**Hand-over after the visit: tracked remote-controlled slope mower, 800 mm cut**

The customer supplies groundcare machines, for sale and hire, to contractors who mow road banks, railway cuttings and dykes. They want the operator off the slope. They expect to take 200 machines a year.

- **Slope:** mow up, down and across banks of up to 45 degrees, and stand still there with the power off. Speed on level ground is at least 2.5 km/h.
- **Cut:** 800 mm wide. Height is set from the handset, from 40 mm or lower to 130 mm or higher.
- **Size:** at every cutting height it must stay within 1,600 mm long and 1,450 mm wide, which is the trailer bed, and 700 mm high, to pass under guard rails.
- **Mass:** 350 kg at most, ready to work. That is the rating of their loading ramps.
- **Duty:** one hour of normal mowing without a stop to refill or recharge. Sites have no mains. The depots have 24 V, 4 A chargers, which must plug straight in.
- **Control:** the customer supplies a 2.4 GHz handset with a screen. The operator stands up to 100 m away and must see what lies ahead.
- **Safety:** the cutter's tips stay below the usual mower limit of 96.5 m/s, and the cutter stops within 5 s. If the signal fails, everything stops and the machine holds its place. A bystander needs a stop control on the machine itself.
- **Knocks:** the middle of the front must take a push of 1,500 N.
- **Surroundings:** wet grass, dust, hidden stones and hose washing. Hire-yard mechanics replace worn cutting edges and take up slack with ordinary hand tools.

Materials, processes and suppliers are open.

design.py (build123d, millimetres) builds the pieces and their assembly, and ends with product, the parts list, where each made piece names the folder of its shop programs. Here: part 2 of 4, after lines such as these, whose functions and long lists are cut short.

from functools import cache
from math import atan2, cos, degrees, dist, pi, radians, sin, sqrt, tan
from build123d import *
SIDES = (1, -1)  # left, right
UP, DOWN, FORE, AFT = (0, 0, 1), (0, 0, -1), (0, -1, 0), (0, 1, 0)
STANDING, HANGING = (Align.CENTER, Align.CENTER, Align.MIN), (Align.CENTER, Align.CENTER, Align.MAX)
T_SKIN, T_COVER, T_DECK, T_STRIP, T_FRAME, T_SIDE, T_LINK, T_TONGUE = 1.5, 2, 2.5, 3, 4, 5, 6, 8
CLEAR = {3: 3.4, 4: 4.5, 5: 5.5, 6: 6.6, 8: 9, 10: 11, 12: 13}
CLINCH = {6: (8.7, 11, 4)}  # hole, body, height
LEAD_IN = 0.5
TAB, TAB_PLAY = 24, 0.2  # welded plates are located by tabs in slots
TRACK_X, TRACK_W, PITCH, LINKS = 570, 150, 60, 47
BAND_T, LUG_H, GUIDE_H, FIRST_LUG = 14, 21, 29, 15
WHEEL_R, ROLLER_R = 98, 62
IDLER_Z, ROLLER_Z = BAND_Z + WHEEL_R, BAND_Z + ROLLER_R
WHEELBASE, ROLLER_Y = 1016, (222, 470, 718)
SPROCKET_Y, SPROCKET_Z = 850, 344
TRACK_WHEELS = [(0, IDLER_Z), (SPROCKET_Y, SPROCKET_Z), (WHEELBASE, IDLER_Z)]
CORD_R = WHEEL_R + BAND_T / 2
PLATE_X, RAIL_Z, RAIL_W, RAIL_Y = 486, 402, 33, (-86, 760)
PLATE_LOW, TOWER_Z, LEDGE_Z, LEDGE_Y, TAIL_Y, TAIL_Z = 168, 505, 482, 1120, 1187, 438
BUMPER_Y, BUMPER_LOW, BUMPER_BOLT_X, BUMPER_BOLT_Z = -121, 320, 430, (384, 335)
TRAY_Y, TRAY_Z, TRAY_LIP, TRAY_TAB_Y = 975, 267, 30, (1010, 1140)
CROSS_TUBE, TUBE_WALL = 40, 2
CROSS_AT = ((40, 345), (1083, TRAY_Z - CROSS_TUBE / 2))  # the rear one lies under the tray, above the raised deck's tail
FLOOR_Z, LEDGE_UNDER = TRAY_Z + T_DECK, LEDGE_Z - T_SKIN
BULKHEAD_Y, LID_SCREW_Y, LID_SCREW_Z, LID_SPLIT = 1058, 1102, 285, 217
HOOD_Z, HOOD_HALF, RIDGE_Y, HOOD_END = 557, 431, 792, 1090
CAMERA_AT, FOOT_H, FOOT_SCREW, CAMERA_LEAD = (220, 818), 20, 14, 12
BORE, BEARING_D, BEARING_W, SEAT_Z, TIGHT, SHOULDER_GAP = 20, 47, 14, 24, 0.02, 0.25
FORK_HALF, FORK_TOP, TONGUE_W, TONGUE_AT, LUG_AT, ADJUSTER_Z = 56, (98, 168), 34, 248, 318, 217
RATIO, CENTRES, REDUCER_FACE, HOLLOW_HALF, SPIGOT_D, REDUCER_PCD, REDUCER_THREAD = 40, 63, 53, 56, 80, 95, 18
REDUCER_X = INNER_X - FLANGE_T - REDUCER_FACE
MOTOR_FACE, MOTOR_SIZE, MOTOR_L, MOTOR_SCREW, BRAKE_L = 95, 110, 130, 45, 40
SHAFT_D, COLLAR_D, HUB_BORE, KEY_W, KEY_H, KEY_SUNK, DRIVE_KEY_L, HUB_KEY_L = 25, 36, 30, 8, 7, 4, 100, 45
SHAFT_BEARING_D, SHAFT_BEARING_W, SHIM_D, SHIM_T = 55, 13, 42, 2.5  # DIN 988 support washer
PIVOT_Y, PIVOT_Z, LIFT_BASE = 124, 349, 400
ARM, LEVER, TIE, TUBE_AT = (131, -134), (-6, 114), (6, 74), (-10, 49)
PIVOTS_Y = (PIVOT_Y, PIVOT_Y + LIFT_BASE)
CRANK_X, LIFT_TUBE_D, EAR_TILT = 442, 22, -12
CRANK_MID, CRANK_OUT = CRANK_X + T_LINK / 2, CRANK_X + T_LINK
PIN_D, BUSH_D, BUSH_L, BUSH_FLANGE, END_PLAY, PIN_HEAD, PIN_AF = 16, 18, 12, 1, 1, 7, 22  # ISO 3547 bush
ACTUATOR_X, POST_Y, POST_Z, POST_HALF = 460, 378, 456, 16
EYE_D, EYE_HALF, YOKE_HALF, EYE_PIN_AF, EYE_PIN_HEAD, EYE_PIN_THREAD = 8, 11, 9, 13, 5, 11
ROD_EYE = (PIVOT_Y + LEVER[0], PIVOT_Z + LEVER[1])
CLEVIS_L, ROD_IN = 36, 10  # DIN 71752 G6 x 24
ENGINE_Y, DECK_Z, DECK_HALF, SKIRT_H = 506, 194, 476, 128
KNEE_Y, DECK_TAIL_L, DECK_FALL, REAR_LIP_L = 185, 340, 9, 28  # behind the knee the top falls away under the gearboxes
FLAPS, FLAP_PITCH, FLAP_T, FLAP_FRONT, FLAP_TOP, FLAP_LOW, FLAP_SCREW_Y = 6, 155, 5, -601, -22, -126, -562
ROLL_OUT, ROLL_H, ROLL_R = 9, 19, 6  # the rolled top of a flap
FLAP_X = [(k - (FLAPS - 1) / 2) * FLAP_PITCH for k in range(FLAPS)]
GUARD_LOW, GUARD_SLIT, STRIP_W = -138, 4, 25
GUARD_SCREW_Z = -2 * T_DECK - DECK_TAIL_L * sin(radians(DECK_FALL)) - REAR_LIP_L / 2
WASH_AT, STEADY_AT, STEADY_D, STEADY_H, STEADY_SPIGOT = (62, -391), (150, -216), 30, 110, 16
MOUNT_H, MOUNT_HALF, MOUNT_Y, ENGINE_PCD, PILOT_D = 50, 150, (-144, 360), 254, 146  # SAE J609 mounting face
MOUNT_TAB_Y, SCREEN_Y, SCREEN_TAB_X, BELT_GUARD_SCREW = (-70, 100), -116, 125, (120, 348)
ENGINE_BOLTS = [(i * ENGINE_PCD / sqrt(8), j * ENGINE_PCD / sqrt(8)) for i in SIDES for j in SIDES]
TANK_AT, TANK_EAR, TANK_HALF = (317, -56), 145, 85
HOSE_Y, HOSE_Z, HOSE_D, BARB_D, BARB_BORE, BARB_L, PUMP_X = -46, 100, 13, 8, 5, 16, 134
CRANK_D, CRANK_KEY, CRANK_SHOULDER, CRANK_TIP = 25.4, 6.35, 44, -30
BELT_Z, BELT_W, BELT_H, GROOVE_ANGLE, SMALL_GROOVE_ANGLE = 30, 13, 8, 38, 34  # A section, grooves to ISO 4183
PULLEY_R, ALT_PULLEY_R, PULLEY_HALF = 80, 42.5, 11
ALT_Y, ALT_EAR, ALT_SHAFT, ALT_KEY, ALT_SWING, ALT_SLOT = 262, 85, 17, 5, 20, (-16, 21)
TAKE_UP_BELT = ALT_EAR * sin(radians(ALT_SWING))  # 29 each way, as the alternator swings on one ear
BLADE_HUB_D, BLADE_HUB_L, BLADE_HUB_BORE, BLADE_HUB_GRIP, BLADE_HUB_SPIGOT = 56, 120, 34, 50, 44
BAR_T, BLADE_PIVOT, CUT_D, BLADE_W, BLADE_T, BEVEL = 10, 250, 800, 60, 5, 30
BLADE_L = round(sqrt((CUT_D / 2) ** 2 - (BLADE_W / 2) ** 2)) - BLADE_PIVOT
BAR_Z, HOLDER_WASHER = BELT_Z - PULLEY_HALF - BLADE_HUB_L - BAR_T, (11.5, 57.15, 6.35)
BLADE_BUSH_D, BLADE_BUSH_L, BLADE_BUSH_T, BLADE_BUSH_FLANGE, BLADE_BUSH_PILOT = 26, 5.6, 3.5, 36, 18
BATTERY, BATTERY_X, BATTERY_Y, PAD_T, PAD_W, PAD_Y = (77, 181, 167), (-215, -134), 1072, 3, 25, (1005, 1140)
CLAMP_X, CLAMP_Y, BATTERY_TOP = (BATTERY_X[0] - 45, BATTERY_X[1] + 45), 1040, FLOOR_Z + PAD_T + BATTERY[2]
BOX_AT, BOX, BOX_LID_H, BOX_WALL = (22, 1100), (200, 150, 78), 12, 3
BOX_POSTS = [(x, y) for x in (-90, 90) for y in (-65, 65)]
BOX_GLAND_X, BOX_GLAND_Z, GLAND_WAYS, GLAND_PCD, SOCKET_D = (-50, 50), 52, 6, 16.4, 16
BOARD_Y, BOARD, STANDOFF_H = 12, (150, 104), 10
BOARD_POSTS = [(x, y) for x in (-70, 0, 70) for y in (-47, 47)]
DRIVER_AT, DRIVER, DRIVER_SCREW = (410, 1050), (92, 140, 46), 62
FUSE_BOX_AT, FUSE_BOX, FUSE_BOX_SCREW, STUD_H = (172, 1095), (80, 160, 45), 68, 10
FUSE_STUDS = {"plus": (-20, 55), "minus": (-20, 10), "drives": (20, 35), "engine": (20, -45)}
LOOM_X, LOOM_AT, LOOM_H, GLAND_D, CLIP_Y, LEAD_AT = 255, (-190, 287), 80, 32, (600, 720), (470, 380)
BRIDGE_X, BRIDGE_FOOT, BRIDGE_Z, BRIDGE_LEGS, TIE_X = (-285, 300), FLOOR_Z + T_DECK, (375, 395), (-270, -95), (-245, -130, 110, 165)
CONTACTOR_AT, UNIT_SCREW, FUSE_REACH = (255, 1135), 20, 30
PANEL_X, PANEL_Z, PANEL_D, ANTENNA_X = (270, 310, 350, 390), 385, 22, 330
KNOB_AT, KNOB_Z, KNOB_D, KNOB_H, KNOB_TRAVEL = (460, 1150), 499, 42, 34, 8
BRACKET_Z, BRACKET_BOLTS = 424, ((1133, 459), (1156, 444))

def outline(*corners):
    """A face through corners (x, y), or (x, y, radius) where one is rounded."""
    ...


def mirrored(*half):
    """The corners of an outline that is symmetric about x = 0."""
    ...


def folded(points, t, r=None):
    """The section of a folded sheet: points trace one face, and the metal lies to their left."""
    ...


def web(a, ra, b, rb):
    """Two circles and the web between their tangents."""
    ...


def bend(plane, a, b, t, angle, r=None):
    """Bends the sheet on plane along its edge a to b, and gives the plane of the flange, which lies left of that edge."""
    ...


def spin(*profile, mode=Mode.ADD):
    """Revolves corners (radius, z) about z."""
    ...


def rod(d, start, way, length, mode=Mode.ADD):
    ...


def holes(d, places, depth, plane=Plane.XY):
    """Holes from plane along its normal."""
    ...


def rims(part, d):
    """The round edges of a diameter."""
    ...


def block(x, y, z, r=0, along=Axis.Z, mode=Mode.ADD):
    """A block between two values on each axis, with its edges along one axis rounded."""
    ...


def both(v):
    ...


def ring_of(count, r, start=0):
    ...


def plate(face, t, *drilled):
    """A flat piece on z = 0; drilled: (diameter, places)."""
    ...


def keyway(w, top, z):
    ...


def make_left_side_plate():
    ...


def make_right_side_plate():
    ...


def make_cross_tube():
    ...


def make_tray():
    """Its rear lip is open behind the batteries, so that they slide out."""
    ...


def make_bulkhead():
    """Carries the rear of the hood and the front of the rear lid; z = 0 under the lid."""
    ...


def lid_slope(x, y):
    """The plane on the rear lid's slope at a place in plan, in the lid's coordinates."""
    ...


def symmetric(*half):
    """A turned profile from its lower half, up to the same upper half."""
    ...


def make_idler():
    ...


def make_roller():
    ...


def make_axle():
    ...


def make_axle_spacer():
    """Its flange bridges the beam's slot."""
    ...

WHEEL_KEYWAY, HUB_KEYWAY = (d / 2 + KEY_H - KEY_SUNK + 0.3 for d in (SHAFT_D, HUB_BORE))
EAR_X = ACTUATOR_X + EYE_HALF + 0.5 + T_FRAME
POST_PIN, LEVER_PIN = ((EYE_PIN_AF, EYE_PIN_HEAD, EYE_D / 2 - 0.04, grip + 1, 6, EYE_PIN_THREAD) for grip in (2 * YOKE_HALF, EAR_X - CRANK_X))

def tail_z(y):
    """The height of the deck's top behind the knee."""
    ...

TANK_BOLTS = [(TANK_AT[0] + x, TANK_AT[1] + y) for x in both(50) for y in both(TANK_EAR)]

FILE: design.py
def make_engine_mount():
    """A tunnel over the belt. The alternator slides into it from the rear, swings on one ear and is clamped by the other."""
    (front, rear), t, low, reach = MOUNT_Y, T_FRAME, tail_z(MOUNT_Y[1]), 2 * ALT_EAR
    tabs = [(y + u * TAB / 2, z) for y in MOUNT_TAB_Y for u, z in ((-1, 0), (-1, -T_DECK), (1, -T_DECK), (1, 0))]
    leg = outline((front, MOUNT_H), (front, 0), *tabs, (KNEE_Y + tail_z(KNEE_Y) / tan(radians(DECK_FALL)), 0), (rear, low), (rear, MOUNT_H))
    with BuildPart() as p:
        extrude(Plane.XZ.offset(-front) * folded([(MOUNT_HALF, low), (MOUNT_HALF, MOUNT_H), (-MOUNT_HALF, MOUNT_H), (-MOUNT_HALF, low)], t), front - rear)
        extrude(Plane.YZ * leg, MOUNT_HALF + 1, both=True, mode=Mode.INTERSECT)
        holes(PILOT_D + 0.3, [(0, 0)], MOUNT_H)
        holes(CLEAR[10], ENGINE_BOLTS, MOUNT_H)
        holes(CLEAR[8], [(ALT_EAR, ALT_Y)], MOUNT_H)
        holes(CLINCH[6][0], [(x, BELT_GUARD_SCREW[1]) for x in both(BELT_GUARD_SCREW[0])], MOUNT_H)
        block(ALT_SLOT, (ALT_Y - TAKE_UP_BELT - 16, rear + 20), (0, MOUNT_H), 15, mode=Mode.SUBTRACT)
        with BuildSketch(Plane((ALT_EAR, ALT_Y, 0))):
            Circle(reach + CLEAR[8] / 2)
            Circle(reach - CLEAR[8] / 2, mode=Mode.SUBTRACT)
            Polygon((0, 0), *[ring_of(1, 2 * reach, 180 + s * (ALT_SWING + 1.5))[0] for s in (-1, 1)], align=None, mode=Mode.INTERSECT)
        extrude(amount=MOUNT_H, mode=Mode.SUBTRACT)
    return p.part


def make_belt_screen():
    """Closes the tunnel's front."""
    tab = [(SCREEN_TAB_X + u * TAB / 2, z) for u, z in ((-1, 0), (-1, -T_DECK), (1, -T_DECK), (1, 0))]
    return plate(outline(*mirrored(*tab, (MOUNT_HALF - T_FRAME - 0.5, 0), (MOUNT_HALF - T_FRAME - 0.5, MOUNT_H - T_FRAME - 0.5, 5))), T_DECK)


def make_belt_guard():
    """Closes the tunnel's rear and the slot behind the alternator; the origin is on the tunnel's top, at its end."""
    t, end = T_COVER, MOUNT_Y[1]
    tongue, deep, screw = ALT_Y + TAKE_UP_BELT + 15 - end, MOUNT_H - tail_z(end) - 2 * t, BELT_GUARD_SCREW[1] - end
    with BuildPart() as p:
        extrude(outline(*mirrored((MOUNT_HALF, 0), (MOUNT_HALF, 2 * screw, 3), (28, 2 * screw, 3), (28, tongue, 3))), t)
        holes(CLEAR[6], [(x, screw) for x in both(BELT_GUARD_SCREW[0])], t)
        wall = bend(Plane.XY, (-MOUNT_HALF, 0), (MOUNT_HALF, 0), t, -90)
        extrude(wall * outline((0, 0), (2 * MOUNT_HALF, 0), (2 * MOUNT_HALF, deep, 3), (0, deep, 3)), t)
    return p.part


STEADY_THREAD, STEADY_HOLE = 18, 23


def make_steady_post():
    with BuildPart() as p:
        Cylinder(STEADY_D / 2, STEADY_H, align=STANDING)
        chamfer(p.edges().sort_by(Axis.Z)[-1], 1)
        spin((0, 0), (STEADY_SPIGOT / 2, 0), (STEADY_SPIGOT / 2, 0.5 - T_DECK), (STEADY_SPIGOT / 2 - 0.5, -T_DECK), (0, -T_DECK))
        rod(8, (0, 0, STEADY_H), DOWN, STEADY_THREAD, Mode.SUBTRACT)
        rod(6.8, (0, 0, STEADY_H), DOWN, STEADY_HOLE, Mode.SUBTRACT)
    return p.part


def make_flap_bar():
    half = DECK_HALF - T_DECK
    return plate(outline(*mirrored((half, -15), (half, 15))), T_LINK, (6, [(x, 0) for x in FLAP_X]))


def make_clamp_strip():
    half = FLAPS * FLAP_PITCH / 2 - 5
    return plate(outline(*mirrored((half, -STRIP_W / 2, 3), (half, STRIP_W / 2, 3))), T_STRIP, (CLEAR[6], [(x, 0) for x in FLAP_X]))


FLAP_FACE, FLAP_HOLE = FLAP_FRONT - FLAP_SCREW_Y, 7
FLAP_SECTION = [(15, 0), (FLAP_FACE - ROLL_OUT, 0), (FLAP_FACE - ROLL_OUT, -ROLL_H), (FLAP_FACE, -ROLL_H - 11), (FLAP_FACE, FLAP_LOW - FLAP_TOP)]


def make_flap():
    """Cured in this shape, so that it hangs in front of the blades by itself. The origin is on its top, at the screw."""
    with BuildPart() as p:
        extrude(Plane.YZ * folded(FLAP_SECTION, FLAP_T, ROLL_R), FLAP_PITCH / 2 - 1.5, both=True)
        holes(FLAP_HOLE, [(0, 0)], FLAP_T, Plane.XY.offset(-FLAP_T))
    return p.part


def make_rear_guard():
    """Flat belting, slit into tongues that trail over the clippings, or fold in when the mower backs."""
    half, low = FLAPS * FLAP_PITCH / 2, GUARD_LOW - GUARD_SCREW_Z
    with BuildPart() as p:
        add(plate(outline(*mirrored((half, low, 5), (half, REAR_LIP_L / 2, 3))), FLAP_T, (FLAP_HOLE, [(x, 0) for x in FLAP_X])))
        with BuildSketch(), Locations(*[(x + FLAP_PITCH / 2, low) for x in FLAP_X[:-1]]):
            SlotOverall(-2 * low - STRIP_W, GUARD_SLIT, rotation=90)
        extrude(amount=FLAP_T, mode=Mode.SUBTRACT)
    return p.part


# ---------------------------------------------------------------- cutter and belt drive
GROOVE_DEPTH = 11
PULLEY_HUB_R, PULLEY_TOP = 24, CRANK_SHOULDER - BELT_Z


def groove_floor(r):
    """Half the width of a pulley's groove at its floor."""
    return BELT_W / 2 - GROOVE_DEPTH * tan(radians((GROOVE_ANGLE if r > 60 else SMALL_GROOVE_ANGLE) / 2))


def pulley(r, hub_r, bore, key):
    """z = 0 in the middle of the groove."""
    rim = symmetric((r, -PULLEY_HALF), (r, -BELT_W / 2), (r - GROOVE_DEPTH, -groove_floor(r)))
    with BuildPart() as p:
        spin((bore / 2, -PULLEY_HALF), *rim, (hub_r, PULLEY_HALF), (hub_r, PULLEY_TOP), (bore / 2 + 0.5, PULLEY_TOP), (bore / 2, PULLEY_TOP - 0.5))
        keyway(key, keyway_top(bore, key), (-PULLEY_HALF, PULLEY_TOP))
    return p.part


def keyway_top(bore, key):
    return round(bore / 2 + key / 2 + 0.2, 1)


def make_engine_pulley():
    return pulley(PULLEY_R, PULLEY_HUB_R, CRANK_D, CRANK_KEY)


ALT_HUB_R = 16


def make_alternator_pulley():
    return pulley(ALT_PULLEY_R, ALT_HUB_R, ALT_SHAFT, ALT_KEY)


HUB_FOOT = 1 - BAR_T  # short of the bar's face, so that the washer clamps the bar
HUB_SPIGOT = [(BLADE_HUB_SPIGOT / 2 - 1, HUB_FOOT), (BLADE_HUB_SPIGOT / 2, HUB_FOOT + 1), (BLADE_HUB_SPIGOT / 2, 0), (BLADE_HUB_D / 2, 0)]


def make_blade_hub():
    """z = 0 on the shoulder that squares the bar; the spigot below it centres the bar."""
    relief = BLADE_HUB_L - BLADE_HUB_GRIP
    with BuildPart() as p:
        spin((BLADE_HUB_BORE / 2, HUB_FOOT), *HUB_SPIGOT, (BLADE_HUB_D / 2, BLADE_HUB_L - 1), (BLADE_HUB_D / 2 - 1, BLADE_HUB_L),
             (CRANK_D / 2 + 0.5, BLADE_HUB_L), (CRANK_D / 2, BLADE_HUB_L - 0.5), (CRANK_D / 2, relief), (BLADE_HUB_BORE / 2, relief))
        keyway(CRANK_KEY, keyway_top(CRANK_D, CRANK_KEY), (relief, BLADE_HUB_L))
    return p.part


def make_blade_bar():
    with BuildPart() as p:
        for s in SIDES:
            extrude(web((0, 0), BLADE_HUB_SPIGOT / 2 + 20, (s * BLADE_PIVOT, 0), 24), BAR_T)
        holes(BLADE_HUB_SPIGOT + 0.1, [(0, 0)], BAR_T)
        holes(BLADE_BUSH_PILOT, [(x, 0) for x in both(BLADE_PIVOT)], BAR_T)
        chamfer(rims(p, BLADE_BUSH_PILOT).group_by(Axis.Z)[0], LEAD_IN)
    return p.part


BLADE_LAND = 0.5


def blade_blank():
    return plate(outline((-28, -BLADE_W / 2, 20), (BLADE_L, -BLADE_W / 2), (BLADE_L, BLADE_W / 2), (-28, BLADE_W / 2, 20)), BLADE_T, (BLADE_BUSH_D + 0.3, [(0, 0)]))


def make_blade():
    """The edge at -y leads, bevel up. The other is bevelled from below, so that it leads bevel up when the blade is turned over."""
    half = BLADE_W / 2
    crest = half - (BLADE_T - BLADE_LAND) / tan(radians(BEVEL))
    section = outline((-half, 0), (crest, 0), (half, BLADE_T - BLADE_LAND), (half, BLADE_T), (-crest, BLADE_T), (-half, BLADE_LAND))
    with BuildPart() as p:
        add(blade_blank())
        extrude(Plane.YZ * section, BLADE_L, both=True, mode=Mode.INTERSECT)
    return p.part


SUNK_HEAD_R, BUSH_BORE_R, BUSH_PILOT_R, BUSH_TOP = 13.45, 6.1, (BLADE_BUSH_PILOT - 0.15) / 2, BLADE_BUSH_L + BAR_T - 0.5  # for ISO 10642 M12
BUSH_SINK = [(SUNK_HEAD_R, -BLADE_BUSH_T), (BUSH_BORE_R, SUNK_HEAD_R - BUSH_BORE_R - BLADE_BUSH_T)]
BUSH_SKID = [(BLADE_BUSH_FLANGE / 2 - 3, -BLADE_BUSH_T), (BLADE_BUSH_FLANGE / 2, -1)]
BUSH_STEPS = [(BUSH_PILOT_R - 0.5, BUSH_TOP), (BUSH_PILOT_R, BUSH_TOP - 0.5), (BUSH_PILOT_R, BLADE_BUSH_L, 0.5), (BLADE_BUSH_D / 2, BLADE_BUSH_L),
              (BLADE_BUSH_D / 2, 0, 0.5), (BLADE_BUSH_FLANGE / 2, 0)]


def make_blade_bush():
    """Hardened. Its pilot in the bar takes the blade's pull, and its coned flange hides the screw's head and skids over stones."""
    with BuildPart() as p:
        spin((BUSH_BORE_R, BUSH_TOP), *BUSH_STEPS, *reversed(BUSH_SKID), *BUSH_SINK)
    return p.part


# ---------------------------------------------------------------- electrics
def make_loom_bracket():
    """Stands on the deck's tail; y = 0 at the height of the level top."""
    return plate(outline(*mirrored((26, tail_z(LOOM_AT[1])), (26, LOOM_H + 26, 20))), T_FRAME, (GLAND_D + 0.3, [(0, LOOM_H)]))


def make_harness_bridge():
    """Stands on the tray's front lip. The leads are tied along its bar, and the loom's gland sits in its wide leg."""
    low, top = (z - BRIDGE_FOOT for z in BRIDGE_Z)
    with BuildPart() as p:
        block(BRIDGE_X, (low, top), (0, T_FRAME), 5)
        for x, half in (*[(x, 10) for x in BRIDGE_LEGS], (LOOM_X, 26)):
            block((x - half, x + half), (0, (low + top) / 2), (0, T_FRAME))
        holes(GLAND_D + 0.3, [(LOOM_X, LOOM_H)], T_FRAME)
    return p.part


def make_battery_clamp():
    half = (CLAMP_X[1] - CLAMP_X[0]) / 2
    with BuildPart() as p:
        extrude(Plane.YZ * folded([(-PAD_W / 2, 0), (PAD_W / 2 + 2 * T_DECK, 0), (PAD_W / 2 + 2 * T_DECK, 18)], T_DECK), half + 10, both=True)
        holes(CLEAR[6], [(x, 0) for x in both(half)], T_DECK)
    return p.part


def make_battery_pad():
    return plate(Rectangle(BATTERY_X[1] - BATTERY_X[0] + BATTERY[0], PAD_W), PAD_T)


BOARD_T = 1.6


def make_control_board():
    return plate(RectangleRounded(*BOARD, 3), BOARD_T, (3.2, BOARD_POSTS))


# ---------------------------------------------------------------- standard parts
FLATS = {4: 7, 5: 8, 6: 10, 8: 13, 10: 16, 12: 18, 16: 24}
HEX_HEAD = {6: 4, 8: 5.3, 10: 6.4, 12: 7.5}
NUT_H = {4: 3.2, 6: 5.2, 8: 6.8, 10: 8.4, 12: 10.8, 16: 14.8}
NYLOC_H = {4: 5, 6: 7, 8: 9.2, 10: 11.4, 12: 14.4, 16: 19.6}
CAP_D = {4: 7, 5: 8.5, 6: 10, 12: 18}
BUTTON = {3: (5.7, 1.65), 4: (7.6, 2.2), 5: (9.5, 2.75), 6: (10.5, 3.3), 10: (17.5, 5.5)}
WASHER = {6: (6.4, 12, 1.6), 8: (8.4, 16, 1.6), 10: (10.5, 20, 2), 12: (13, 24, 2.5), 16: (17, 30, 3)}


def hexagon(flats, high):
    """A hexagon on z = 0 with chamfered corners."""
    r, edge = flats / sqrt(3), 0.06 * flats
    with BuildPart() as p:
        with BuildSketch():
            RegularPolygon(r, 6)
        extrude(amount=high)
        spin((0, 0), (flats / 2 - 0.01, 0), (r + 0.01, edge), (r + 0.01, high - edge), (flats / 2 - 0.01, high), (0, high), mode=Mode.INTERSECT)
    return p.part


def shank(d, length):
    tip = min(0.6, 0.12 * d)
    spin((0, 0), (d / 2, 0), (d / 2, tip - length), (d / 2 - tip, -length), (0, -length))


def socket(flats, top, deep):
    with BuildSketch(Plane.XY.offset(top)) as face:
        RegularPolygon(flats / 2, 6, major_radius=False)
    extrude(face.sketch, -deep, mode=Mode.SUBTRACT)


@cache
def bolt(d, length, flats=None, head=None):
    with BuildPart() as p:
        add(hexagon(flats or FLATS[d], head or HEX_HEAD[d]))
        shank(d, length)
    return p.part


@cache
def cap_screw(d, length):
    with BuildPart() as p:
        spin((0, 0), (CAP_D[d] / 2, 0), (CAP_D[d] / 2, 0.9 * d), (CAP_D[d] / 2 - 0.09 * d, d), (0, d))
        socket(0.8 * d, d, 0.55 * d)
        shank(d, length)
    return p.part


@cache
def button_screw(d, length):
    across, high = BUTTON[d]
    with BuildPart() as p:
        spin((0, 0), (across / 2, 0), (across / 2, 0.15 * high), (0.44 * across, 0.45 * high), (0.24 * across, high), (0, high))
        socket(0.6 * d, high, 0.6 * high)
        shank(d, length)
    return p.part


def make_blade_bolt():
    head = SUNK_HEAD_R - 6
    with BuildPart() as p:
        spin((0, 0), (SUNK_HEAD_R, 0), (6, -head), (0, -head))
        shank(12, 40)
        socket(8, 0, 4.3)
    return p.part


@cache
def tapping_screw(d, length):
    with BuildPart() as p:
        spin((0, -length), (0.1 * d, -length), (d / 2, 0.8 * d - length), (d / 2, 0), (0.95 * d, 0), (0.95 * d, 0.4 * d), (0.65 * d, 0.8 * d), (0, 0.8 * d))
    return p.part


@cache
def nut(d, high=None, flats=None, insert=False):
    high, flats = high or NUT_H[d], flats or FLATS[d]
    with BuildPart() as p:
        add(hexagon(flats, high))
        if insert:
            spin((0, high), (0.47 * flats, high), (0.4 * flats, NYLOC_H[d]), (0, NYLOC_H[d]))
        holes(d, [(0, 0)], 2 * high)
    return p.part


def nyloc(d):
    return nut(d, insert=True)


@cache
def ring(bore, outside, high):
    with BuildPart() as p:
        spin((bore / 2, 0), (outside / 2, 0), (outside / 2, high), (bore / 2, high))
    return p.part


@cache
def clinch_nut(d):
    hole, body, high = CLINCH[d]
    with BuildPart() as p:
        spin((d / 2, -0.9), (hole / 2, -0.9), (hole / 2, 0), (body / 2, 0), (body / 2, high), (d / 2, high))
    return p.part


@cache
def key(w, h, length):
    """A round-ended key: its underside on x = 0, its length along z."""
    with BuildPart() as p:
        with BuildSketch(Plane.YZ):
            SlotOverall(length, w, rotation=90)
        extrude(amount=h)
    return p.part


def make_bush():
    """Flanged plain bearing; the flange lies below z = 0."""
    r, end = BUSH_D / 2 + TIGHT, BUSH_L - BUSH_FLANGE
    with BuildPart() as p:
        spin((PIN_D / 2, -BUSH_FLANGE), (12, -BUSH_FLANGE), (12, 0), (r, 0), (r, end - 0.8), (r - 0.3, end), (PIN_D / 2 + 0.3, end), (PIN_D / 2, end - 0.3))
    return p.part


def make_clevis():
    """The pin lies along x; the rod enters from +z."""
    with BuildPart() as p:
        block(both(6), both(6), (-7, CLEVIS_L - 9))
        fillet(p.edges().filter_by(Axis.X).group_by(Axis.Z)[0], 4)
        rod(10, (0, 0, CLEVIS_L - 9), UP, 9)
        block(both(T_LINK / 2 + 0.15), both(6), (-7, 24), mode=Mode.SUBTRACT)
        holes(6, [(0, 0)], 12, Plane.XY.offset(CLEVIS_L - 12))
        holes(6.05, [(0, 0)], 12, Plane.YZ.offset(-6))
    return p.part


def make_clevis_pin():
    with BuildPart() as p:
        spin((0, 2), (4.5, 2), (4.5, 0), (3, 0), (3, -12.1), (2.5, -12.1), (2.5, -12.85), (3, -12.85), (3, -14.5), (0, -14.5))
    return p.part


def make_insert():
    with BuildPart() as p:
        spin((3, -10), (3.5, -10), (3.5, 0), (3, 0))
    return p.part


def make_e_clip():
    with BuildPart() as p:
        add(ring(5, 11, 0.7))
        block((0, 6), both(2.1), (0, 0.7), mode=Mode.SUBTRACT)
    return p.part


def raceway(r):
    w = SHAFT_BEARING_W
    return [(r, w - 0.5), (r, w / 2 + 3), (r + 4, w / 2 + 2), (r + 4, w / 2 - 2), (r, w / 2 - 3), (r, 0.5)]


def make_shaft_inner_ring():
    with BuildPart() as p:
        spin((19.1, 0), (HUB_BORE / 2, 0), (HUB_BORE / 2, SHAFT_BEARING_W), (19.1, SHAFT_BEARING_W), *raceway(19.1))
    return p.part


def make_shaft_outer_ring():
    """With its seals, which lie below its faces."""
    r, w = SHAFT_BEARING_D / 2, SHAFT_BEARING_W
    with BuildPart() as p:
        spin((24, 0.5), (24, 0), (r, 0), (r, w), (24, w), (24, w - 0.5), *raceway(19.2))
    return p.part


GLAND_THREAD, GLAND_H = 11, 25


def cable_gland(d, ways):
    with BuildPart() as p:
        add(hexagon(36, 5))
        spin((0, -GLAND_THREAD), (GLAND_D / 2, -GLAND_THREAD), (GLAND_D / 2, 7), (18, 7), (18, GLAND_H, 4), (0, GLAND_H))
        holes(d, ways, GLAND_THREAD + GLAND_H, Plane.XY.offset(-GLAND_THREAD))
    return p.part


def make_loom_gland():
    return cable_gland(23, [(0, 0)])


def make_box_gland():
    return cable_gland(6.1, ring_of(GLAND_WAYS, GLAND_PCD / 2))


SOCKET_DEPTH, SOCKET_H, PLUG_L = 11, 14, 40


def make_camera_socket():
    with BuildPart() as p:
        add(hexagon(20, 4))
        spin((0, -SOCKET_DEPTH), (SOCKET_D / 2, -SOCKET_DEPTH), (SOCKET_D / 2, 4), (6, 4), (6, SOCKET_H), (0, SOCKET_H))
    return p.part


def make_camera_plug():
    """z = 0 on the socket's end."""
    with BuildPart() as p:
        spin((0, 0), (6, 0), (6, -8), (7.5, -8), (7.5, PLUG_L - 16), (4, PLUG_L - 8), (0, PLUG_L - 8))
    return p.part


def make_cable_tie():
    """Round the bridge's bar and its leads; the origin is on the bar's lower rear edge."""
    high = BRIDGE_Z[1] - BRIDGE_Z[0]
    bundle = outline((0, 0), (0, high), (3.7, high + 3, 2), (3.7, high + 11.3, 5), (-7.7, high + 11.3, 5), (-10.3, high, 3), (-10.3, 0, 3))
    with BuildPart() as p:
        extrude(Plane.YZ * offset(bundle, 1.2, mode=Mode.PRIVATE), 2.4, both=True)
        block(both(3.8), (-15, -10.6), (1, 7), 1)
        extrude(Plane.YZ * bundle, 4, both=True, mode=Mode.SUBTRACT)
    return p.part


def make_tube_plug():
    r = LIFT_TUBE_D / 2
    with BuildPart() as p:
        spin((0, 1.5), (r - 1, 1.5), (r, 0), (r - TUBE_WALL + 0.3, 0), (r - TUBE_WALL + 0.3, -11), (r - 3, -12), (r - 4, -12), (r - 4, 0), (0, 0))
    return p.part


def make_edge_clip():
    """The origin is on the lower edge of the rail's flange, which lies toward +x."""
    eye = (LEAD_AT[0] - PLATE_X + RAIL_W, LEAD_AT[1] - RAIL_Z + T_SIDE)
    with BuildPart() as p:
        block((-1.5, 12), both(5), (-1.5, T_SIDE + 1.5))
        block((0, 12), both(5), (0, T_SIDE), mode=Mode.SUBTRACT)
        extrude(Plane.XZ * web((9, -3), 2, eye, 4.5), 2.5, both=True)
        rod(6.1, (eye[0], -3, eye[1]), AFT, 6, Mode.SUBTRACT)
    return p.part


def make_wash_nipple():
    with BuildPart() as p:
        add(hexagon(14, 5))
        spin((0, 5), (3.5, 5), (3.5, 10), (5, 12), (3, 17), (0, 17))
        shank(10, 13)
        holes(3, [(0, 0)], 30, Plane.XY.offset(-13))
    return p.part


def on_track(s):
    """The place on the track's cords, s mm rearward along the top run from the front idler; z points outward."""
    runs = list(zip(TRACK_WHEELS, TRACK_WHEELS[1:] + TRACK_WHEELS[:1]))
    headings = [atan2(b[1] - a[1], b[0] - a[0]) for a, b in runs]
    for (a, b), heading, after in zip(runs, headings, headings[1:] + headings[:1]):
        if s <= dist(a, b):
            centre = (a[0] + s * cos(heading), a[1] + s * sin(heading))
            break
        s, centre, wrap = s - dist(a, b), b, (heading - after) % (2 * pi)
        if s <= wrap * CORD_R:
            heading -= s / CORD_R
            break
        s -= wrap * CORD_R
    out = Vector(0, -sin(heading), cos(heading))
    return Plane(Vector(0, *centre) + out * CORD_R, x_dir=(1, 0, 0), z_dir=out)


def tapered(*levels):
    """A lug through rectangles (z, x from, x to, half length)."""
    return Solid.make_loft([Wire.make_polygon([(a, -y, z), (b, -y, z), (b, y, z), (a, y, z)]) for z, a, b, y in levels], ruled=True)


def make_track():
    skin, edge = BAND_T / 2, TRACK_W / 2
    tread = tapered((skin - 3, 15, edge - 1, 25), (skin + 3, 16, edge - 7, 17), (skin + 10, 17, edge - 12, 12), (skin + LUG_H, 18, edge - 17, 9))
    guide = tapered((1 - skin, 15, 30, 15), (-skin - GUIDE_H, 17, 27, 8))
    lugs = [tread, guide, tread.mirror(Plane.YZ), guide.mirror(Plane.YZ)]
    with BuildPart() as p:
        for r, mode in ((WHEEL_R + BAND_T, Mode.ADD), (WHEEL_R, Mode.SUBTRACT)):
            with BuildSketch(Plane.YZ):
                Polygon(*reversed(TRACK_WHEELS), align=None)
                offset(amount=r)
            extrude(amount=edge, both=True, mode=mode)
        add([on_track(FIRST_LUG + k * PITCH) * lug for k in range(LINKS) for lug in lugs])
        slot = tapered((-skin - 3, -12, 12, 17), (skin + 1, -12, 12, 14))
        add([on_track(FIRST_LUG + (k + 0.5) * PITCH) * slot for k in range(LINKS)], mode=Mode.SUBTRACT)
        seams = [tapered((-skin - 1, a, b, 1), (1 - skin, a, b, 1)) for a, b in ((32, edge + 1), (-edge - 1, -32))]  # of the mould's segments, inside
        add([on_track(FIRST_LUG + (k + 0.5) * PITCH) * seam for k in range(LINKS) for seam in seams], mode=Mode.SUBTRACT)
    return p.part


MOTOR_SCREWS = [(x, CENTRES + z) for x in both(MOTOR_SCREW) for z in both(MOTOR_SCREW)]


def make_reducer_case():
    """The output lies along x, the worm along y above it."""
    with BuildPart() as p:
        block(both(43), both(72), (-72, 102), 8, Axis.X)
        for x in range(-30, 31, 12):
            block((x - 3, x + 3), both(60), (94, 102), mode=Mode.SUBTRACT)
            block((x - 3, x + 3), (-72, -64), (-60, 30), mode=Mode.SUBTRACT)
        rod(112, (-REDUCER_FACE, 0, 0), (1, 0, 0), 2 * REDUCER_FACE)
        rod(SPIGOT_D, (-HOLLOW_HALF, 0, 0), (1, 0, 0), 2 * HOLLOW_HALF)
        rod(72, (0, 70, CENTRES), AFT, 20)
        block(both(MOTOR_SIZE / 2), (MOTOR_FACE - 12, MOTOR_FACE), (CENTRES - MOTOR_SIZE / 2, CENTRES + MOTOR_SIZE / 2), 10, Axis.Y)
        rod(40.1, (-HOLLOW_HALF, 0, 0), (1, 0, 0), 2 * HOLLOW_HALF, Mode.SUBTRACT)
        rod(104, (-12.1, 0, 0), (1, 0, 0), 24.2, Mode.SUBTRACT)
        rod(25.1, (0, -60.1, CENTRES), AFT, 160, Mode.SUBTRACT)
        rod(70, (0, MOTOR_FACE - 3, CENTRES), AFT, 3, Mode.SUBTRACT)
        holes(6, MOTOR_SCREWS, 12, Plane.XZ.offset(-MOTOR_FACE))
        for x in (REDUCER_FACE - REDUCER_THREAD, -REDUCER_FACE):
            holes(8, ring_of(4, REDUCER_PCD / 2), REDUCER_THREAD, Plane.YZ.offset(x))
    return p.part


def make_worm_wheel():
    with BuildPart() as p:
        spin(*symmetric((SHAFT_D / 2, 1 - HOLLOW_HALF), (SHAFT_D / 2 + 1, -HOLLOW_HALF), (20, -HOLLOW_HALF), (20, -12), (50, -12)))
        keyway(KEY_W, WHEEL_KEYWAY, both(HOLLOW_HALF))
    return p.part


def make_worm():
    """z = 0 at the motor's face, as for the motor."""
    with BuildPart() as p:
        rod(25, (0, 0, -4), DOWN, MOTOR_FACE + 56)
        rod(14, (0, 0, -4), DOWN, 30, Mode.SUBTRACT)
        keyway(5, 9.3, (-34, -4))
    return p.part


MOTOR_GLAND = 60

def make_motor_stator():
    half, cut = MOTOR_SIZE / 2, 24
    with BuildPart() as p:
        block(both(half), both(half), (0, 10), 10)
        extrude(Plane.XY.offset(10) * outline(*mirrored((cut, -half), (half, -cut), (half, cut), (cut, half))), MOTOR_L - 10)
        for y in (-16, -8, 0, 8, 16):
            for a in (-half, half - 3):
                block((a, a + 3), (y - 2, y + 2), (18, MOTOR_L - 14), mode=Mode.SUBTRACT)
                block((y - 2, y + 2), (a, a + 3), (18, MOTOR_L - 14), mode=Mode.SUBTRACT)
        rod(69.9, (0, 0, 0), DOWN, 2.5)
        rod(26, (half - 3, 0, MOTOR_GLAND), (1, 0, 0), 15)
        rod(57, (0, 0, 19.9), UP, 80.2, Mode.SUBTRACT)
        rod(17.1, (0, 0, -3), UP, MOTOR_L + 3, Mode.SUBTRACT)
        holes(CLEAR[6], [(x, z - CENTRES) for x, z in MOTOR_SCREWS], 10)
    return p.part


def make_motor_rotor():
    with BuildPart() as p:
        spin((0, -33), (7, -33), (7, -4), (8.5, -4), (8.5, 20), (28, 20), (28, 100), (8.5, 100), (8.5, MOTOR_L + 8), (32, MOTOR_L + 8), (32, MOTOR_L + 14),
            (0, MOTOR_L + 14))
        block((0, 9), both(2.5), (-30, -8))
    return p.part


def make_motor_brake():
    with BuildPart() as p:
        spin((8.6, 0), (46, 0), (46, BRAKE_L - 3), (43, BRAKE_L), (0, BRAKE_L), (0, 14.2), (33, 14.2), (33, 7.8), (8.6, 7.8))
    return p.part


ACTUATOR_NOSE = 183


def make_actuator_case():
    """The rear pin lies along x; the rod leaves along +z, and the motor lies toward -x."""
    with BuildPart() as p:
        block(both(YOKE_HALF), both(9), (-9, 26), 8, Axis.X)
        block(both(T_LINK / 2 + 0.2), both(9), (-9, 17), mode=Mode.SUBTRACT)
        holes(EYE_D + 0.05, [(0, 0)], 2 * YOKE_HALF, Plane.YZ.offset(-YOKE_HALF))
        block((-52, 15), both(19), (26, 50), 14)
        fillet(p.edges().filter_by(lambda e: abs(e.center().Z - 26) < 0.01 and e.center().X < -20 and e.geom_type == GeomType.CIRCLE), 2.5)
        block((-53, 16), both(20), (33, 34), mode=Mode.SUBTRACT)  # the seam of the end plate
        block((-51, 14), both(18), (33, 34), 13)
        block(both(12), both(14), (50, ACTUATOR_NOSE - 10), 4)
        for y in both(8):
            block((11, 12), (y - 0.75, y + 0.75), (50, ACTUATOR_NOSE - 10), mode=Mode.SUBTRACT)
        add(Solid.make_cylinder(17, 92, Plane((-33, 0, 50))))
        fillet(p.edges().filter_by(GeomType.CIRCLE).filter_by(lambda e: abs(e.radius - 17) < 0.01).sort_by(Axis.Z)[-1], 3)
        rod(10, (-33, 0, 142), UP, 2)
        rod(16.1, (0, 0, 52), UP, ACTUATOR_NOSE, Mode.SUBTRACT)
    return p.part


def make_actuator_nose():
    with BuildPart() as p:
        block(both(13), both(16), (ACTUATOR_NOSE - 10, ACTUATOR_NOSE), 5)
        rod(16.1, (0, 0, 52), UP, ACTUATOR_NOSE, Mode.SUBTRACT)
    return p.part


def make_actuator_rod():
    """The origin is in its eye."""
    with BuildPart() as p:
        rod(16, (0, 0, 0), DOWN, 148)
        rod(18, (-EYE_HALF, 0, 0), (1, 0, 0), 2 * EYE_HALF)
        holes(EYE_D + 0.1, [(0, 0)], 2 * EYE_HALF, Plane.YZ.offset(-EYE_HALF))
    return p.part


SHROUD_LOW, SHROUD_TOP, SHROUD_NOSE, FAN_R = 168, 279, -264, 115
CARBURETTOR, FILLER_AT = (140, -130, 112), (128, 104)
SHROUD_SCREWS = [((0, SHROUD_NOSE - 2, 183), FORE), ((146, 44, 261), (1, 0, 0))]


def make_engine_block():
    """The origin is on the crankshaft at the mounting face; the cylinder points forward."""
    lug = STEADY_H - MOUNT_H
    with BuildPart() as p:
        spin((0, -4), (PILOT_D / 2, -4), (PILOT_D / 2, 0), (102, 0), (109, 44), (0, 44))
        for x, y in ENGINE_BOLTS:
            extrude(web((0.7 * x, 0.7 * y), 22, (x, y), 14), 28)
        block(both(112), (-112, 114), (44, SHROUD_LOW), 45)
        block((-35, 75), (-222, -105), (62, 156), 14, Axis.Y)
        for y in range(-216, -120, 11):
            block((-58, 98), (y, y + 4), (50, SHROUD_LOW), 16, Axis.Y)
        block((-48, 94), (-250, -222), (56, SHROUD_LOW), 10, Axis.Y)
        block((-32, 88), (-256, -250), (66, 166), 12, Axis.Y)
        block((-18, 74), (-270, -256), (76, 158), 16, Axis.Y)
        block((-2, 58), (-273, -270), (92, 144), 10, Axis.Y)
        for x in (-22, 78):
            for z in (74, 158):
                rod(12, (x, -256, z), FORE, 7)
        rod(12, (-58, -240, 120), UP, 44)  # spark plug and lead
        block((-62, -46), (-248, -228), (100, 124))
        rod(66, (-138, 50, 48), UP, SHROUD_LOW - 48)  # starter
        block((90, 170), (CARBURETTOR[1] - 22, CARBURETTOR[1] + 22), (CARBURETTOR[2] - 14, 158), 8)
        rod(44, (*CARBURETTOR[:2], CARBURETTOR[2] - 44), UP, 30)
        block((80, STEADY_AT[0] + 15), (STEADY_AT[1] - 15, STEADY_AT[1] + 15), (lug, lug + 6), 6)
        rod(33, (-110, -190, 100), (1, 0, 0), 80)  # exhaust port
        rod(36, (PUMP_X, HOSE_Y, HOSE_Z - MOUNT_H), (-1, 0, 0), 24)  # pulse fuel pump, with its barb and its pipe to the carburettor
        rod(BARB_D, (PUMP_X, HOSE_Y, HOSE_Z - MOUNT_H), (1, 0, 0), BARB_L)
        rod(BARB_BORE, (PUMP_X - 5, HOSE_Y, HOSE_Z - MOUNT_H), (1, 0, 0), BARB_L + 5, Mode.SUBTRACT)
        rod(BARB_D, (PUMP_X - 10, HOSE_Y, HOSE_Z - MOUNT_H), (0, -1, 0.8), 95)
        block((70, 142), (70, 118), (32, 56), 8)
        holes(CLEAR[8], [STEADY_AT], 6, Plane.XY.offset(lug))
        holes(10, ENGINE_BOLTS, 24)
        rod(35.1, (0, 0, -4), UP, SHROUD_LOW + 4, Mode.SUBTRACT)
        rod(130, (0, 0, 69.9), UP, 60.2, Mode.SUBTRACT)
    return p.part


ENGINE_BRAKE_X, ENGINE_BRAKE_Y, ENGINE_BRAKE_Z = 55, 132, 108


def make_engine_brake():
    """A spring presses its shoe under the flywheel; the solenoid behind the crankcase holds it off, as drawn."""
    x, y = ENGINE_BRAKE_X, ENGINE_BRAKE_Y
    with BuildPart() as p:
        block((x - 18, x + 18), (y - 18, y + 18), (ENGINE_BRAKE_Z, SHROUD_LOW), 6)
        block((x - 10, x + 10), (45, y + 10), (SHROUD_LOW, SHROUD_LOW + 7.5), 4)
    return p.part


def make_crankshaft():
    """With its webs and its flywheel; the end is tapped 7/16-20 UNF."""
    tip, shoulder = CRANK_TIP - MOUNT_H, CRANK_SHOULDER - MOUNT_H
    with BuildPart() as p:
        spin((0, tip), (CRANK_D / 2 - 1, tip), (CRANK_D / 2 - 0.02, tip + 1), (CRANK_D / 2 - 0.02, shoulder), (17.5, shoulder), (17.5, 70), (62, 70), (62, 130),
             (17.5, 130), (17.5, 176), (98, 176), (98, 225), (0, 225))
        holes(11.11, [(0, 0)], 36, Plane.XY.offset(tip))
        add(Pos(CRANK_D / 2 - CRANK_KEY / 2, 0, (tip + shoulder) / 2) * key(CRANK_KEY, CRANK_KEY, 64), mode=Mode.SUBTRACT)
    return p.part


def shroud_side(rise, nose):
    with BuildSketch(Plane.YZ) as face:
        with BuildLine():
            Polyline((-70, SHROUD_TOP + rise), (130, SHROUD_TOP + rise), (130, SHROUD_LOW), (nose - 4, SHROUD_LOW), (nose - 4, 203 + rise + 0.9 * (nose - SHROUD_NOSE)))
            TangentArc((-70, SHROUD_TOP + rise), (nose - 4, 203 + rise + 0.9 * (nose - SHROUD_NOSE)), tangent=(-1, 0))
        make_face()
    return face.sketch


def make_engine_shroud():
    plan = outline(*mirrored((104, SHROUD_NOSE, 18), (106, -120, 150), (140, -50, 90), (140, 120, 118)))
    with BuildPart() as panel:
        extrude(Plane.XY.offset(SHROUD_LOW) * outline(*mirrored((60, SHROUD_NOSE + 12, 8), (68, 0, 8))), 130)
        extrude(shroud_side(7, SHROUD_NOSE + 12), 150, both=True, mode=Mode.INTERSECT)
        chamfer(panel.edges().filter_by(lambda e: min(v.Z for v in e.vertices()) > SHROUD_LOW + 1 and abs(e.tangent_at(0.5).Z) < 0.99), 4)
    with BuildPart() as p:
        extrude(Plane.XY.offset(SHROUD_LOW) * plan, 130)
        extrude(shroud_side(0, SHROUD_NOSE), 150, both=True, mode=Mode.INTERSECT)
        fillet(p.edges().filter_by(lambda e: min(v.Z for v in e.vertices()) > SHROUD_LOW + 1 and max(abs(e.center().X), abs(e.center().Y + 70)) > 5), 11)
        add(panel.part)
        spin((0, SHROUD_TOP - 2), (FAN_R, SHROUD_TOP - 2), (FAN_R, SHROUD_TOP + 14, 4), (0, SHROUD_TOP + 14))
        rod(204, (0, 0, SHROUD_LOW), UP, SHROUD_TOP - SHROUD_LOW + 10, Mode.SUBTRACT)
        with BuildSketch(Plane.XY.offset(SHROUD_TOP)):
            for r in (48, 66, 84, 100):
                with BuildSketch(mode=Mode.PRIVATE) as gap:
                    Circle(r)
                    Circle(r - 11, mode=Mode.SUBTRACT)
                add(gap.sketch)
            with PolarLocations(0, 6, angular_range=180):
                Rectangle(220, 5, mode=Mode.SUBTRACT)
        extrude(amount=15, mode=Mode.SUBTRACT)
        for point, way in SHROUD_SCREWS:
            rod(20, point, -Vector(way), 24)
        rod(30, (*FILLER_AT, SHROUD_LOW), UP, 130, Mode.SUBTRACT)
        block((ENGINE_BRAKE_X - 12, ENGINE_BRAKE_X + 12), (45, ENGINE_BRAKE_Y), (SHROUD_LOW, SHROUD_LOW + 9), mode=Mode.SUBTRACT)
    return p.part


def make_shroud_screw():
    """The head of a flange screw."""
    with BuildPart() as p:
        spin((0, 0), (7.5, 0), (7.5, 1), (4, 2), (0, 2))
        add(hexagon(10, 6))
    return p.part


def make_oil_filler():
    with BuildPart() as p:
        spin((0, 56), (10, 56), (10, 222), (13, 222), (13, 242, 2), (0, 242))
    return p.part


def make_air_cleaner():
    low, top = 158, 259
    with BuildPart() as p:
        block((107, 196), (-218, -46), (low, top), 20)
        fillet(p.edges().group_by(Axis.Z)[-1], 6)
        extrude(Plane.YZ * outline((-220, top - 14), (-202, top - 14), (-186, top + 1), (-220, top + 1)), 200, mode=Mode.SUBTRACT)
        extrude(outline((100, -150), (107, -150), (142, -56), (142, -40), (100, -40)), 300, mode=Mode.SUBTRACT)
        block((100, 114), (-114, -40), (low, SHROUD_LOW), mode=Mode.SUBTRACT)
        for y in (-168, -84):
            rod(16, (160, y, top), UP, 4)
            rod(36, (160, y, top + 4), UP, 7)
            holes(7, ring_of(10, 19), 7, Plane((160, y, top + 4)))
    return p.part


def make_muffler():
    with BuildPart() as p:
        block((-270, -110), (-255, -125), (4, 126), 24, Axis.X)
        for x in range(-255, -120, 30):
            block((x, x + 4), (-259, -121), (0, 130), 26, Axis.X)
        rod(28, (-218, -255, 45), FORE, 20)  # blows forward, away from leads and actuator
    return p.part


ALT_FOOT = 4


def make_alternator_case():
    """z = 0 under its ears."""
    with BuildPart() as p:
        spin((0, ALT_FOOT), (52, ALT_FOOT), (60, 22), (60, 112), (52, 128), (46, 142), (0, 142))
        for s in SIDES:
            extrude(Plane.XY.offset(ALT_FOOT) * web((s * 45, 0), 20, (s * ALT_EAR, 0), 12), 16 - ALT_FOOT)
            rod(22, (s * ALT_EAR, 0, 0), UP, ALT_FOOT)
        with PolarLocations(60, 12, 15):
            with Locations((0, 0, 36), (0, 0, 98)):
                Box(8, 8, 18, mode=Mode.SUBTRACT)
        holes(CLEAR[8], [(x, 0) for x in both(ALT_EAR)], 16)
        rod(25.1, (0, 0, 0), UP, 120, Mode.SUBTRACT)
        rod(90, (0, 0, 39.9), UP, 55.2, Mode.SUBTRACT)
    return p.part


def make_alternator_rotor():
    shoulder, end = CRANK_SHOULDER - MOUNT_H, BELT_Z - PULLEY_HALF - MOUNT_H + 1
    with BuildPart() as p:
        spin((0, end - 12), (6, end - 12), (6, end), (ALT_SHAFT / 2 - 0.02, end), (ALT_SHAFT / 2 - 0.02, shoulder), (12.5, shoulder), (12.5, 40), (44, 40), (44, 95),
             (12.5, 95), (12.5, 118), (0, 118))
        add(Pos(ALT_SHAFT / 2 - ALT_KEY / 2, 0, (end + shoulder) / 2) * key(ALT_KEY, ALT_KEY, 20), mode=Mode.SUBTRACT)
    return p.part


def make_belt():
    """z = 0 in its middle; it lies flush in both grooves."""
    inner = BELT_W / 2 - BELT_H * tan(radians(GROOVE_ANGLE / 2))
    loop = lambda inset, z: Plane.XY.offset(z) * web((0, 0), PULLEY_R - inset, (0, ALT_Y), ALT_PULLEY_R - inset)
    with BuildPart() as p:
        extrude(loop(0, 0), BELT_W / 2, both=True)
        extrude(loop(BELT_H, 0), BELT_W / 2, both=True, mode=Mode.SUBTRACT)
        for s in SIDES:
            loft([loop(BELT_H, s * inner), loop(-1, s * (BELT_W / 2 + tan(radians(GROOVE_ANGLE / 2))))], ruled=True, mode=Mode.SUBTRACT)
    return p.part


def make_fuel_tank():
    with BuildPart() as p:
        block(both(TANK_HALF), both(128), (0, 135), 22)
        fillet(p.edges().group_by(Axis.Z)[-1], 14)
        block(both(64), both(TANK_EAR + 11), (0, 6), 8)
        holes(CLEAR[6], [(x - TANK_AT[0], y - TANK_AT[1]) for x, y in TANK_BOLTS], 6)
        rod(46, (0, -80, 135), UP, 8)
        rod(62, (0, -80, 143), UP, 16)
        rod(BARB_D, (-TANK_HALF, HOSE_Y - TANK_AT[1], HOSE_Z), (-1, 0, 0), BARB_L)
        block(both(TANK_HALF - 4), both(124), (4, 126), 20, mode=Mode.SUBTRACT)
        rod(BARB_BORE, (5 - TANK_HALF, HOSE_Y - TANK_AT[1], HOSE_Z), (-1, 0, 0), BARB_L + 5, Mode.SUBTRACT)
    return p.part


POLE, POLE_H, POLE_THREAD, FUSE_BAR = (24, 78), 6, 12, 3


def make_battery():
    wide, long, high = BATTERY
    with BuildPart() as p:
        block(both(wide / 2), both(long / 2), (0, high), 3)
        fillet(p.edges().group_by(Axis.Z)[0], 2.8)
        for x in both(POLE[0]):
            rod(12, (x, POLE[1], high), UP, POLE_H)
            rod(5, (x, POLE[1], high + POLE_H), DOWN, POLE_THREAD, Mode.SUBTRACT)
    return p.part


def make_main_fuse():
    """The origin is on the battery's pole."""
    with BuildPart() as p:
        block((-8, FUSE_REACH), both(8), (0, FUSE_BAR), 3)
        block((FUSE_REACH - 12, FUSE_REACH + 12), both(12), (-28, FUSE_BAR), 4)
        holes(CLEAR[5], [(0, 0)], FUSE_BAR)
    return p.part


def unit_holes(reach):
    """Two M5 holes from below."""
    holes(5, [(0, y) for y in both(reach)], 12)


def make_motor_driver():
    """Potted in its finned case."""
    wide, long, high = DRIVER
    with BuildPart() as p:
        block(both(wide / 2), both(long / 2), (0, high), 3)
        for x in range(-36, 37, 9):
            block((x - 2.5, x + 2.5), both(long / 2), (high - 14, high), mode=Mode.SUBTRACT)
        unit_holes(DRIVER_SCREW)
    return p.part


def make_fuse_box():
    wide, long, high = FUSE_BOX
    with BuildPart() as p:
        block(both(wide / 2), both(long / 2), (0, high), 8)
        for x, y in FUSE_STUDS.values():
            rod(8, (x, y, high), UP, STUD_H)
        unit_holes(FUSE_BOX_SCREW)
    return p.part


def enclosure(high, open_end):
    """Half of the control box, with its corner posts; open_end is 1 above and -1 below."""
    (long, wide, _), t = BOX, BOX_WALL
    block(both(long / 2), both(wide / 2), (0, high), 10)
    block(both(long / 2 - t), both(wide / 2 - t), (open_end * t, high + open_end * t), 10 - t, mode=Mode.SUBTRACT)
    for x, y in BOX_POSTS:
        rod(16, (x, y, 0), UP, high)


def make_control_box():
    """All its threads are blind inserts, so that no screw opens it to water."""
    front = Plane.XZ.offset(BOX[1] / 2 - BOX_WALL)
    with BuildPart() as p:
        enclosure(BOX[2], 1)
        for x, y in BOARD_POSTS:
            rod(7, (x, BOARD_Y + y, 0), UP, STANDOFF_H)
        holes(3, [(x, BOARD_Y + y) for x, y in BOARD_POSTS], STANDOFF_H - 2, Plane.XY.offset(2))
        holes(5, BOX_POSTS, 12)
        holes(4, BOX_POSTS, 12, Plane.XY.offset(BOX[2] - 12))
        holes(GLAND_D + 0.3, [(x, BOX_GLAND_Z) for x in BOX_GLAND_X], BOX_WALL, front)
        holes(SOCKET_D + 0.3, [(0, BOX_GLAND_Z)], BOX_WALL, front)
    return p.part


def make_box_lid():
    with BuildPart() as p:
        enclosure(BOX_LID_H, -1)
        holes(CLEAR[4], BOX_POSTS, BOX_LID_H)
    return p.part


def make_receiver():
    with BuildPart() as p:
        block(both(26), both(16), (0, 15), 3)
    return p.part


CONTACTOR_H, CONTACTOR_HALF = 60, 33


def make_contactor():
    with BuildPart() as p:
        block(both(30), both(CONTACTOR_HALF), (0, CONTACTOR_H), 4)
        for y in both(UNIT_SCREW):
            rod(8, (0, y, CONTACTOR_H), UP, STUD_H)
        unit_holes(UNIT_SCREW)
    return p.part


SWITCH_H = 62


def make_stop_switch():
    """z = 0 at its mounting face."""
    with BuildPart() as p:
        block(both(20), both(28), (-SWITCH_H, 0), 4)
        for y in both(14):
            rod(8, (0, y, -SWITCH_H), DOWN, STUD_H)
        holes(5, [(0, y) for y in both(UNIT_SCREW)], 12, Plane.XY.offset(-12))
        rod(10.1, (0, 0, 0), DOWN, 20, Mode.SUBTRACT)
        rod(20, (0, 0, -20), DOWN, KNOB_TRAVEL + 6, Mode.SUBTRACT)
    return p.part


def make_stop_spindle():
    top = KNOB_Z - BRACKET_Z
    with BuildPart() as p:
        spin((0, -26), (9.9, -26), (9.9, -20), (5, -20), (5, top), (3, top), (3, top + 11), (0, top + 11))
    return p.part


PANEL_DEPTH = 28


def panel_unit(*head):
    """A unit for a 22 mm panel hole, with its head above z = 0."""
    with BuildPart() as p:
        spin((0, -PANEL_DEPTH), (9, -PANEL_DEPTH), (9, -14), (PANEL_D / 2, -14), (PANEL_D / 2, 0), *head)
    return p.part


CAMERA_STALK = 18


def make_camera_bracket():
    """A cranked strap from an M6 stud up the camera's side; z = 0 at its foot."""
    with BuildPart() as p:
        spin((0, -10), (3, -10), (3, 0), (6.5, 0), (3, 6), (0, 6))
        extrude(Plane.XZ.offset(-6) * folded([(0, 1), (0, 8), (11.5, CAMERA_STALK - 1), (11.5, CAMERA_STALK + 21)], 1.5), 10, dir=FORE)
        rod(6, (11.5, 1, CAMERA_STALK + 12), (1, 0, 0), 2)
    return p.part


def make_camera():
    """z = 0 at the foot of its bracket."""
    with BuildPart() as p:
        block(both(10), (-7, 14), (CAMERA_STALK, CAMERA_STALK + 24), 4, Axis.Y)
        rod(18, (0, -7, CAMERA_STALK + 12), FORE, 6)
        rod(10, (0, -13, CAMERA_STALK + 12), FORE, 1.5)
    return p.part


# ---------------------------------------------------------------- places
def at(point, way=UP, side=None):
    """Puts a piece's origin at point, with its z along way and its x along side."""
    return Plane(point, x_dir=side or ((0, 1, 0) if abs(Vector(way).normalized().X) > 0.9 else (1, 0, 0)), z_dir=way).location


def out(s):
    return (s, 0, 0)


def upright(point, way):
    """Stands a flat piece up, with its thickness along way."""
    return at(point, way, Vector(UP).cross(Vector(way)))


def lead(d, finish, *corners):
    """A cable along straight runs with round bends. A word among the corners names the body of those that follow; the span to it hangs free."""
    runs, through = [("frame", [])], []
    for corner in corners:
        runs.append((corner, [])) if isinstance(corner, str) else runs[-1][1].append(Vector(corner))
    for body, points in (run for run in runs if run[1]):
        ways = [(b - a).normalized() for a, b in zip(points, points[1:])]
        marks = [(points[0], ways[0])]
        for point, a, b in zip(points[1:], ways, ways[1:]):
            reach = 3.1 * d * tan(radians(a.get_angle(b)) / 2)
            marks += [(point - a * reach, a), (point + b * reach, b)]
        marks.append((points[-1], ways[-1]))
        through += [[body, [round(v, 1) for v in point], [round(v, 3) for v in way]] for point, way in marks]
    return {"d": d, "finish": finish, "through": through}


if __name__ == "__main__":
    HANDS = ("left", "right")
    DECK = Pos(0, ENGINE_Y, DECK_Z)
    ENGINE = DECK * Pos(0, 0, MOUNT_H)
    ALTERNATOR = ENGINE * Pos(0, ALT_Y, 0)
    CASE = Pos(*BOX_AT, FLOOR_Z)
    CASE_LID = CASE * Pos(0, 0, BOX[2])
    CASE_WAYS = [CASE * at((x, -BOX[1] / 2, BOX_GLAND_Z), FORE) for x in (*BOX_GLAND_X, 0)]  # two glands and the camera's socket
    RECEIVER = CASE * at((BOX_WALL - BOX[0] / 2, BOARD_Y, BOX_GLAND_Z), out(1))
    REAR_LID = Pos(0, TAIL_Y, LEDGE_Z)
    SWITCH = Pos(*KNOB_AT, BRACKET_Z)
    CAMERA = Pos(*CAMERA_AT, HOOD_Z)
    ENDS = [(s, e) for s in SIDES for e in SIDES]  # the four idlers; e is the way inward along the beam
    FORKS = [Pos(s * TRACK_X, 0 if e > 0 else WHEELBASE, IDLER_Z) * Rot(0, 0, 90 - 90 * e) for s, e in ENDS]
    ADJUSTERS = [fork * Pos(0, 0, ADJUSTER_Z - IDLER_Z) for fork in FORKS]
    WHEELS = [at(fork.position, out(1)) for fork in FORKS] + [at((s * TRACK_X, y, ROLLER_Z), out(1)) for s in SIDES for y in ROLLER_Y]
    FLIPS = (Rot(0, 0, 0), Rot(180, 0, 0))
    SPROCKETS = [at((s * TRACK_X, SPROCKET_Y, SPROCKET_Z), out(s), on_track(FIRST_LUG + 14.5 * PITCH).z_dir) for s in SIDES]
    MOTORS = [at((s * REDUCER_X, SPROCKET_Y + MOTOR_FACE, SPROCKET_Z + CENTRES), AFT, out(-s)) for s in SIDES]
    CRANKS = [(s, y) for y in PIVOTS_Y for s in SIDES]
    EAR_WAY, ROD_WAY = Vector(0, *LEVER).rotate(Axis.X, EAR_TILT), Vector(0, ROD_EYE[0] - POST_Y, ROD_EYE[1] - POST_Z).normalized()
    ACTUATORS = [at((s * ACTUATOR_X, POST_Y, POST_Z), ROD_WAY, out(s)) for s in SIDES]
    CLEVISES = [at((s * CRANK_MID, y + TIE[0], PIVOT_Z + TIE[1]), way, out(s)) for s in SIDES for y, way in zip(PIVOTS_Y, (AFT, FORE))]
    BLADES = [DECK * Rot(0, 0, turn) * Pos(BLADE_PIVOT, 0, BAR_Z - BLADE_BUSH_L) for turn in (0, 180)]
    BUMPER_BOLTS = [(s * BUMPER_BOLT_X, z) for s in SIDES for z in BUMPER_BOLT_Z]
    PANEL = [at((x, TAIL_Y, PANEL_Z), AFT) for x in PANEL_X] + [REAR_LID * lid_slope(ANTENNA_X, KNOB_AT[1]).location]
    LOOMS = [upright((LOOM_X, TRAY_Y, BRIDGE_FOOT), FORE), DECK * upright((*LOOM_AT, 0), AFT)]
    POLES = [Vector(x + u, BATTERY_Y + POLE[1], BATTERY_TOP + POLE_H) for x in BATTERY_X for u in both(POLE[0])]  # minus, plus, minus, plus
    POST_PINS = [place * at((YOKE_HALF + 0.5, 0, 0), out(-1)) for place in ACTUATORS]
    LEVER_PINS = [at((s * (EAR_X + 0.5), *ROD_EYE), out(-s)) for s in SIDES]
    PIN_ENDS = [place * Pos(0, 0, pin[3]) for places, pin in ((POST_PINS, POST_PIN), (LEVER_PINS, LEVER_PIN)) for place in places]
    HOSE, HOSE_L = DECK * at((PUMP_X + 1, HOSE_Y, HOSE_Z), out(1)), TANK_AT[0] - TANK_HALF - PUMP_X - 2
    CLAMP_Z, ROD_L = BATTERY_TOP + PAD_T, 200

    axle, spacer, idler, roller, bush, flap = make_axle(), make_axle_spacer(), make_idler(), make_roller(), make_bush(), make_flap()
    copies_at = lambda places, piece: [place * piece for place in places]

    assembly = Compound(children=[
        Pos(PLATE_X, 0, 0) * make_left_side_plate(),  # Left side plate-1
        Pos(-PLATE_X, 0, 0) * make_right_side_plate(),  # Right side plate-1
        *copies_at([at((0, y, z), out(1)) for y, z in CROSS_AT], make_cross_tube()),  # Cross tube
        Pos(0, TRAY_Y, TRAY_Z) * make_tray(),  # Tray-1
        Pos(0, BULKHEAD_Y, LEDGE_UNDER) * make_bulkhead(),  # Bulkhead-1
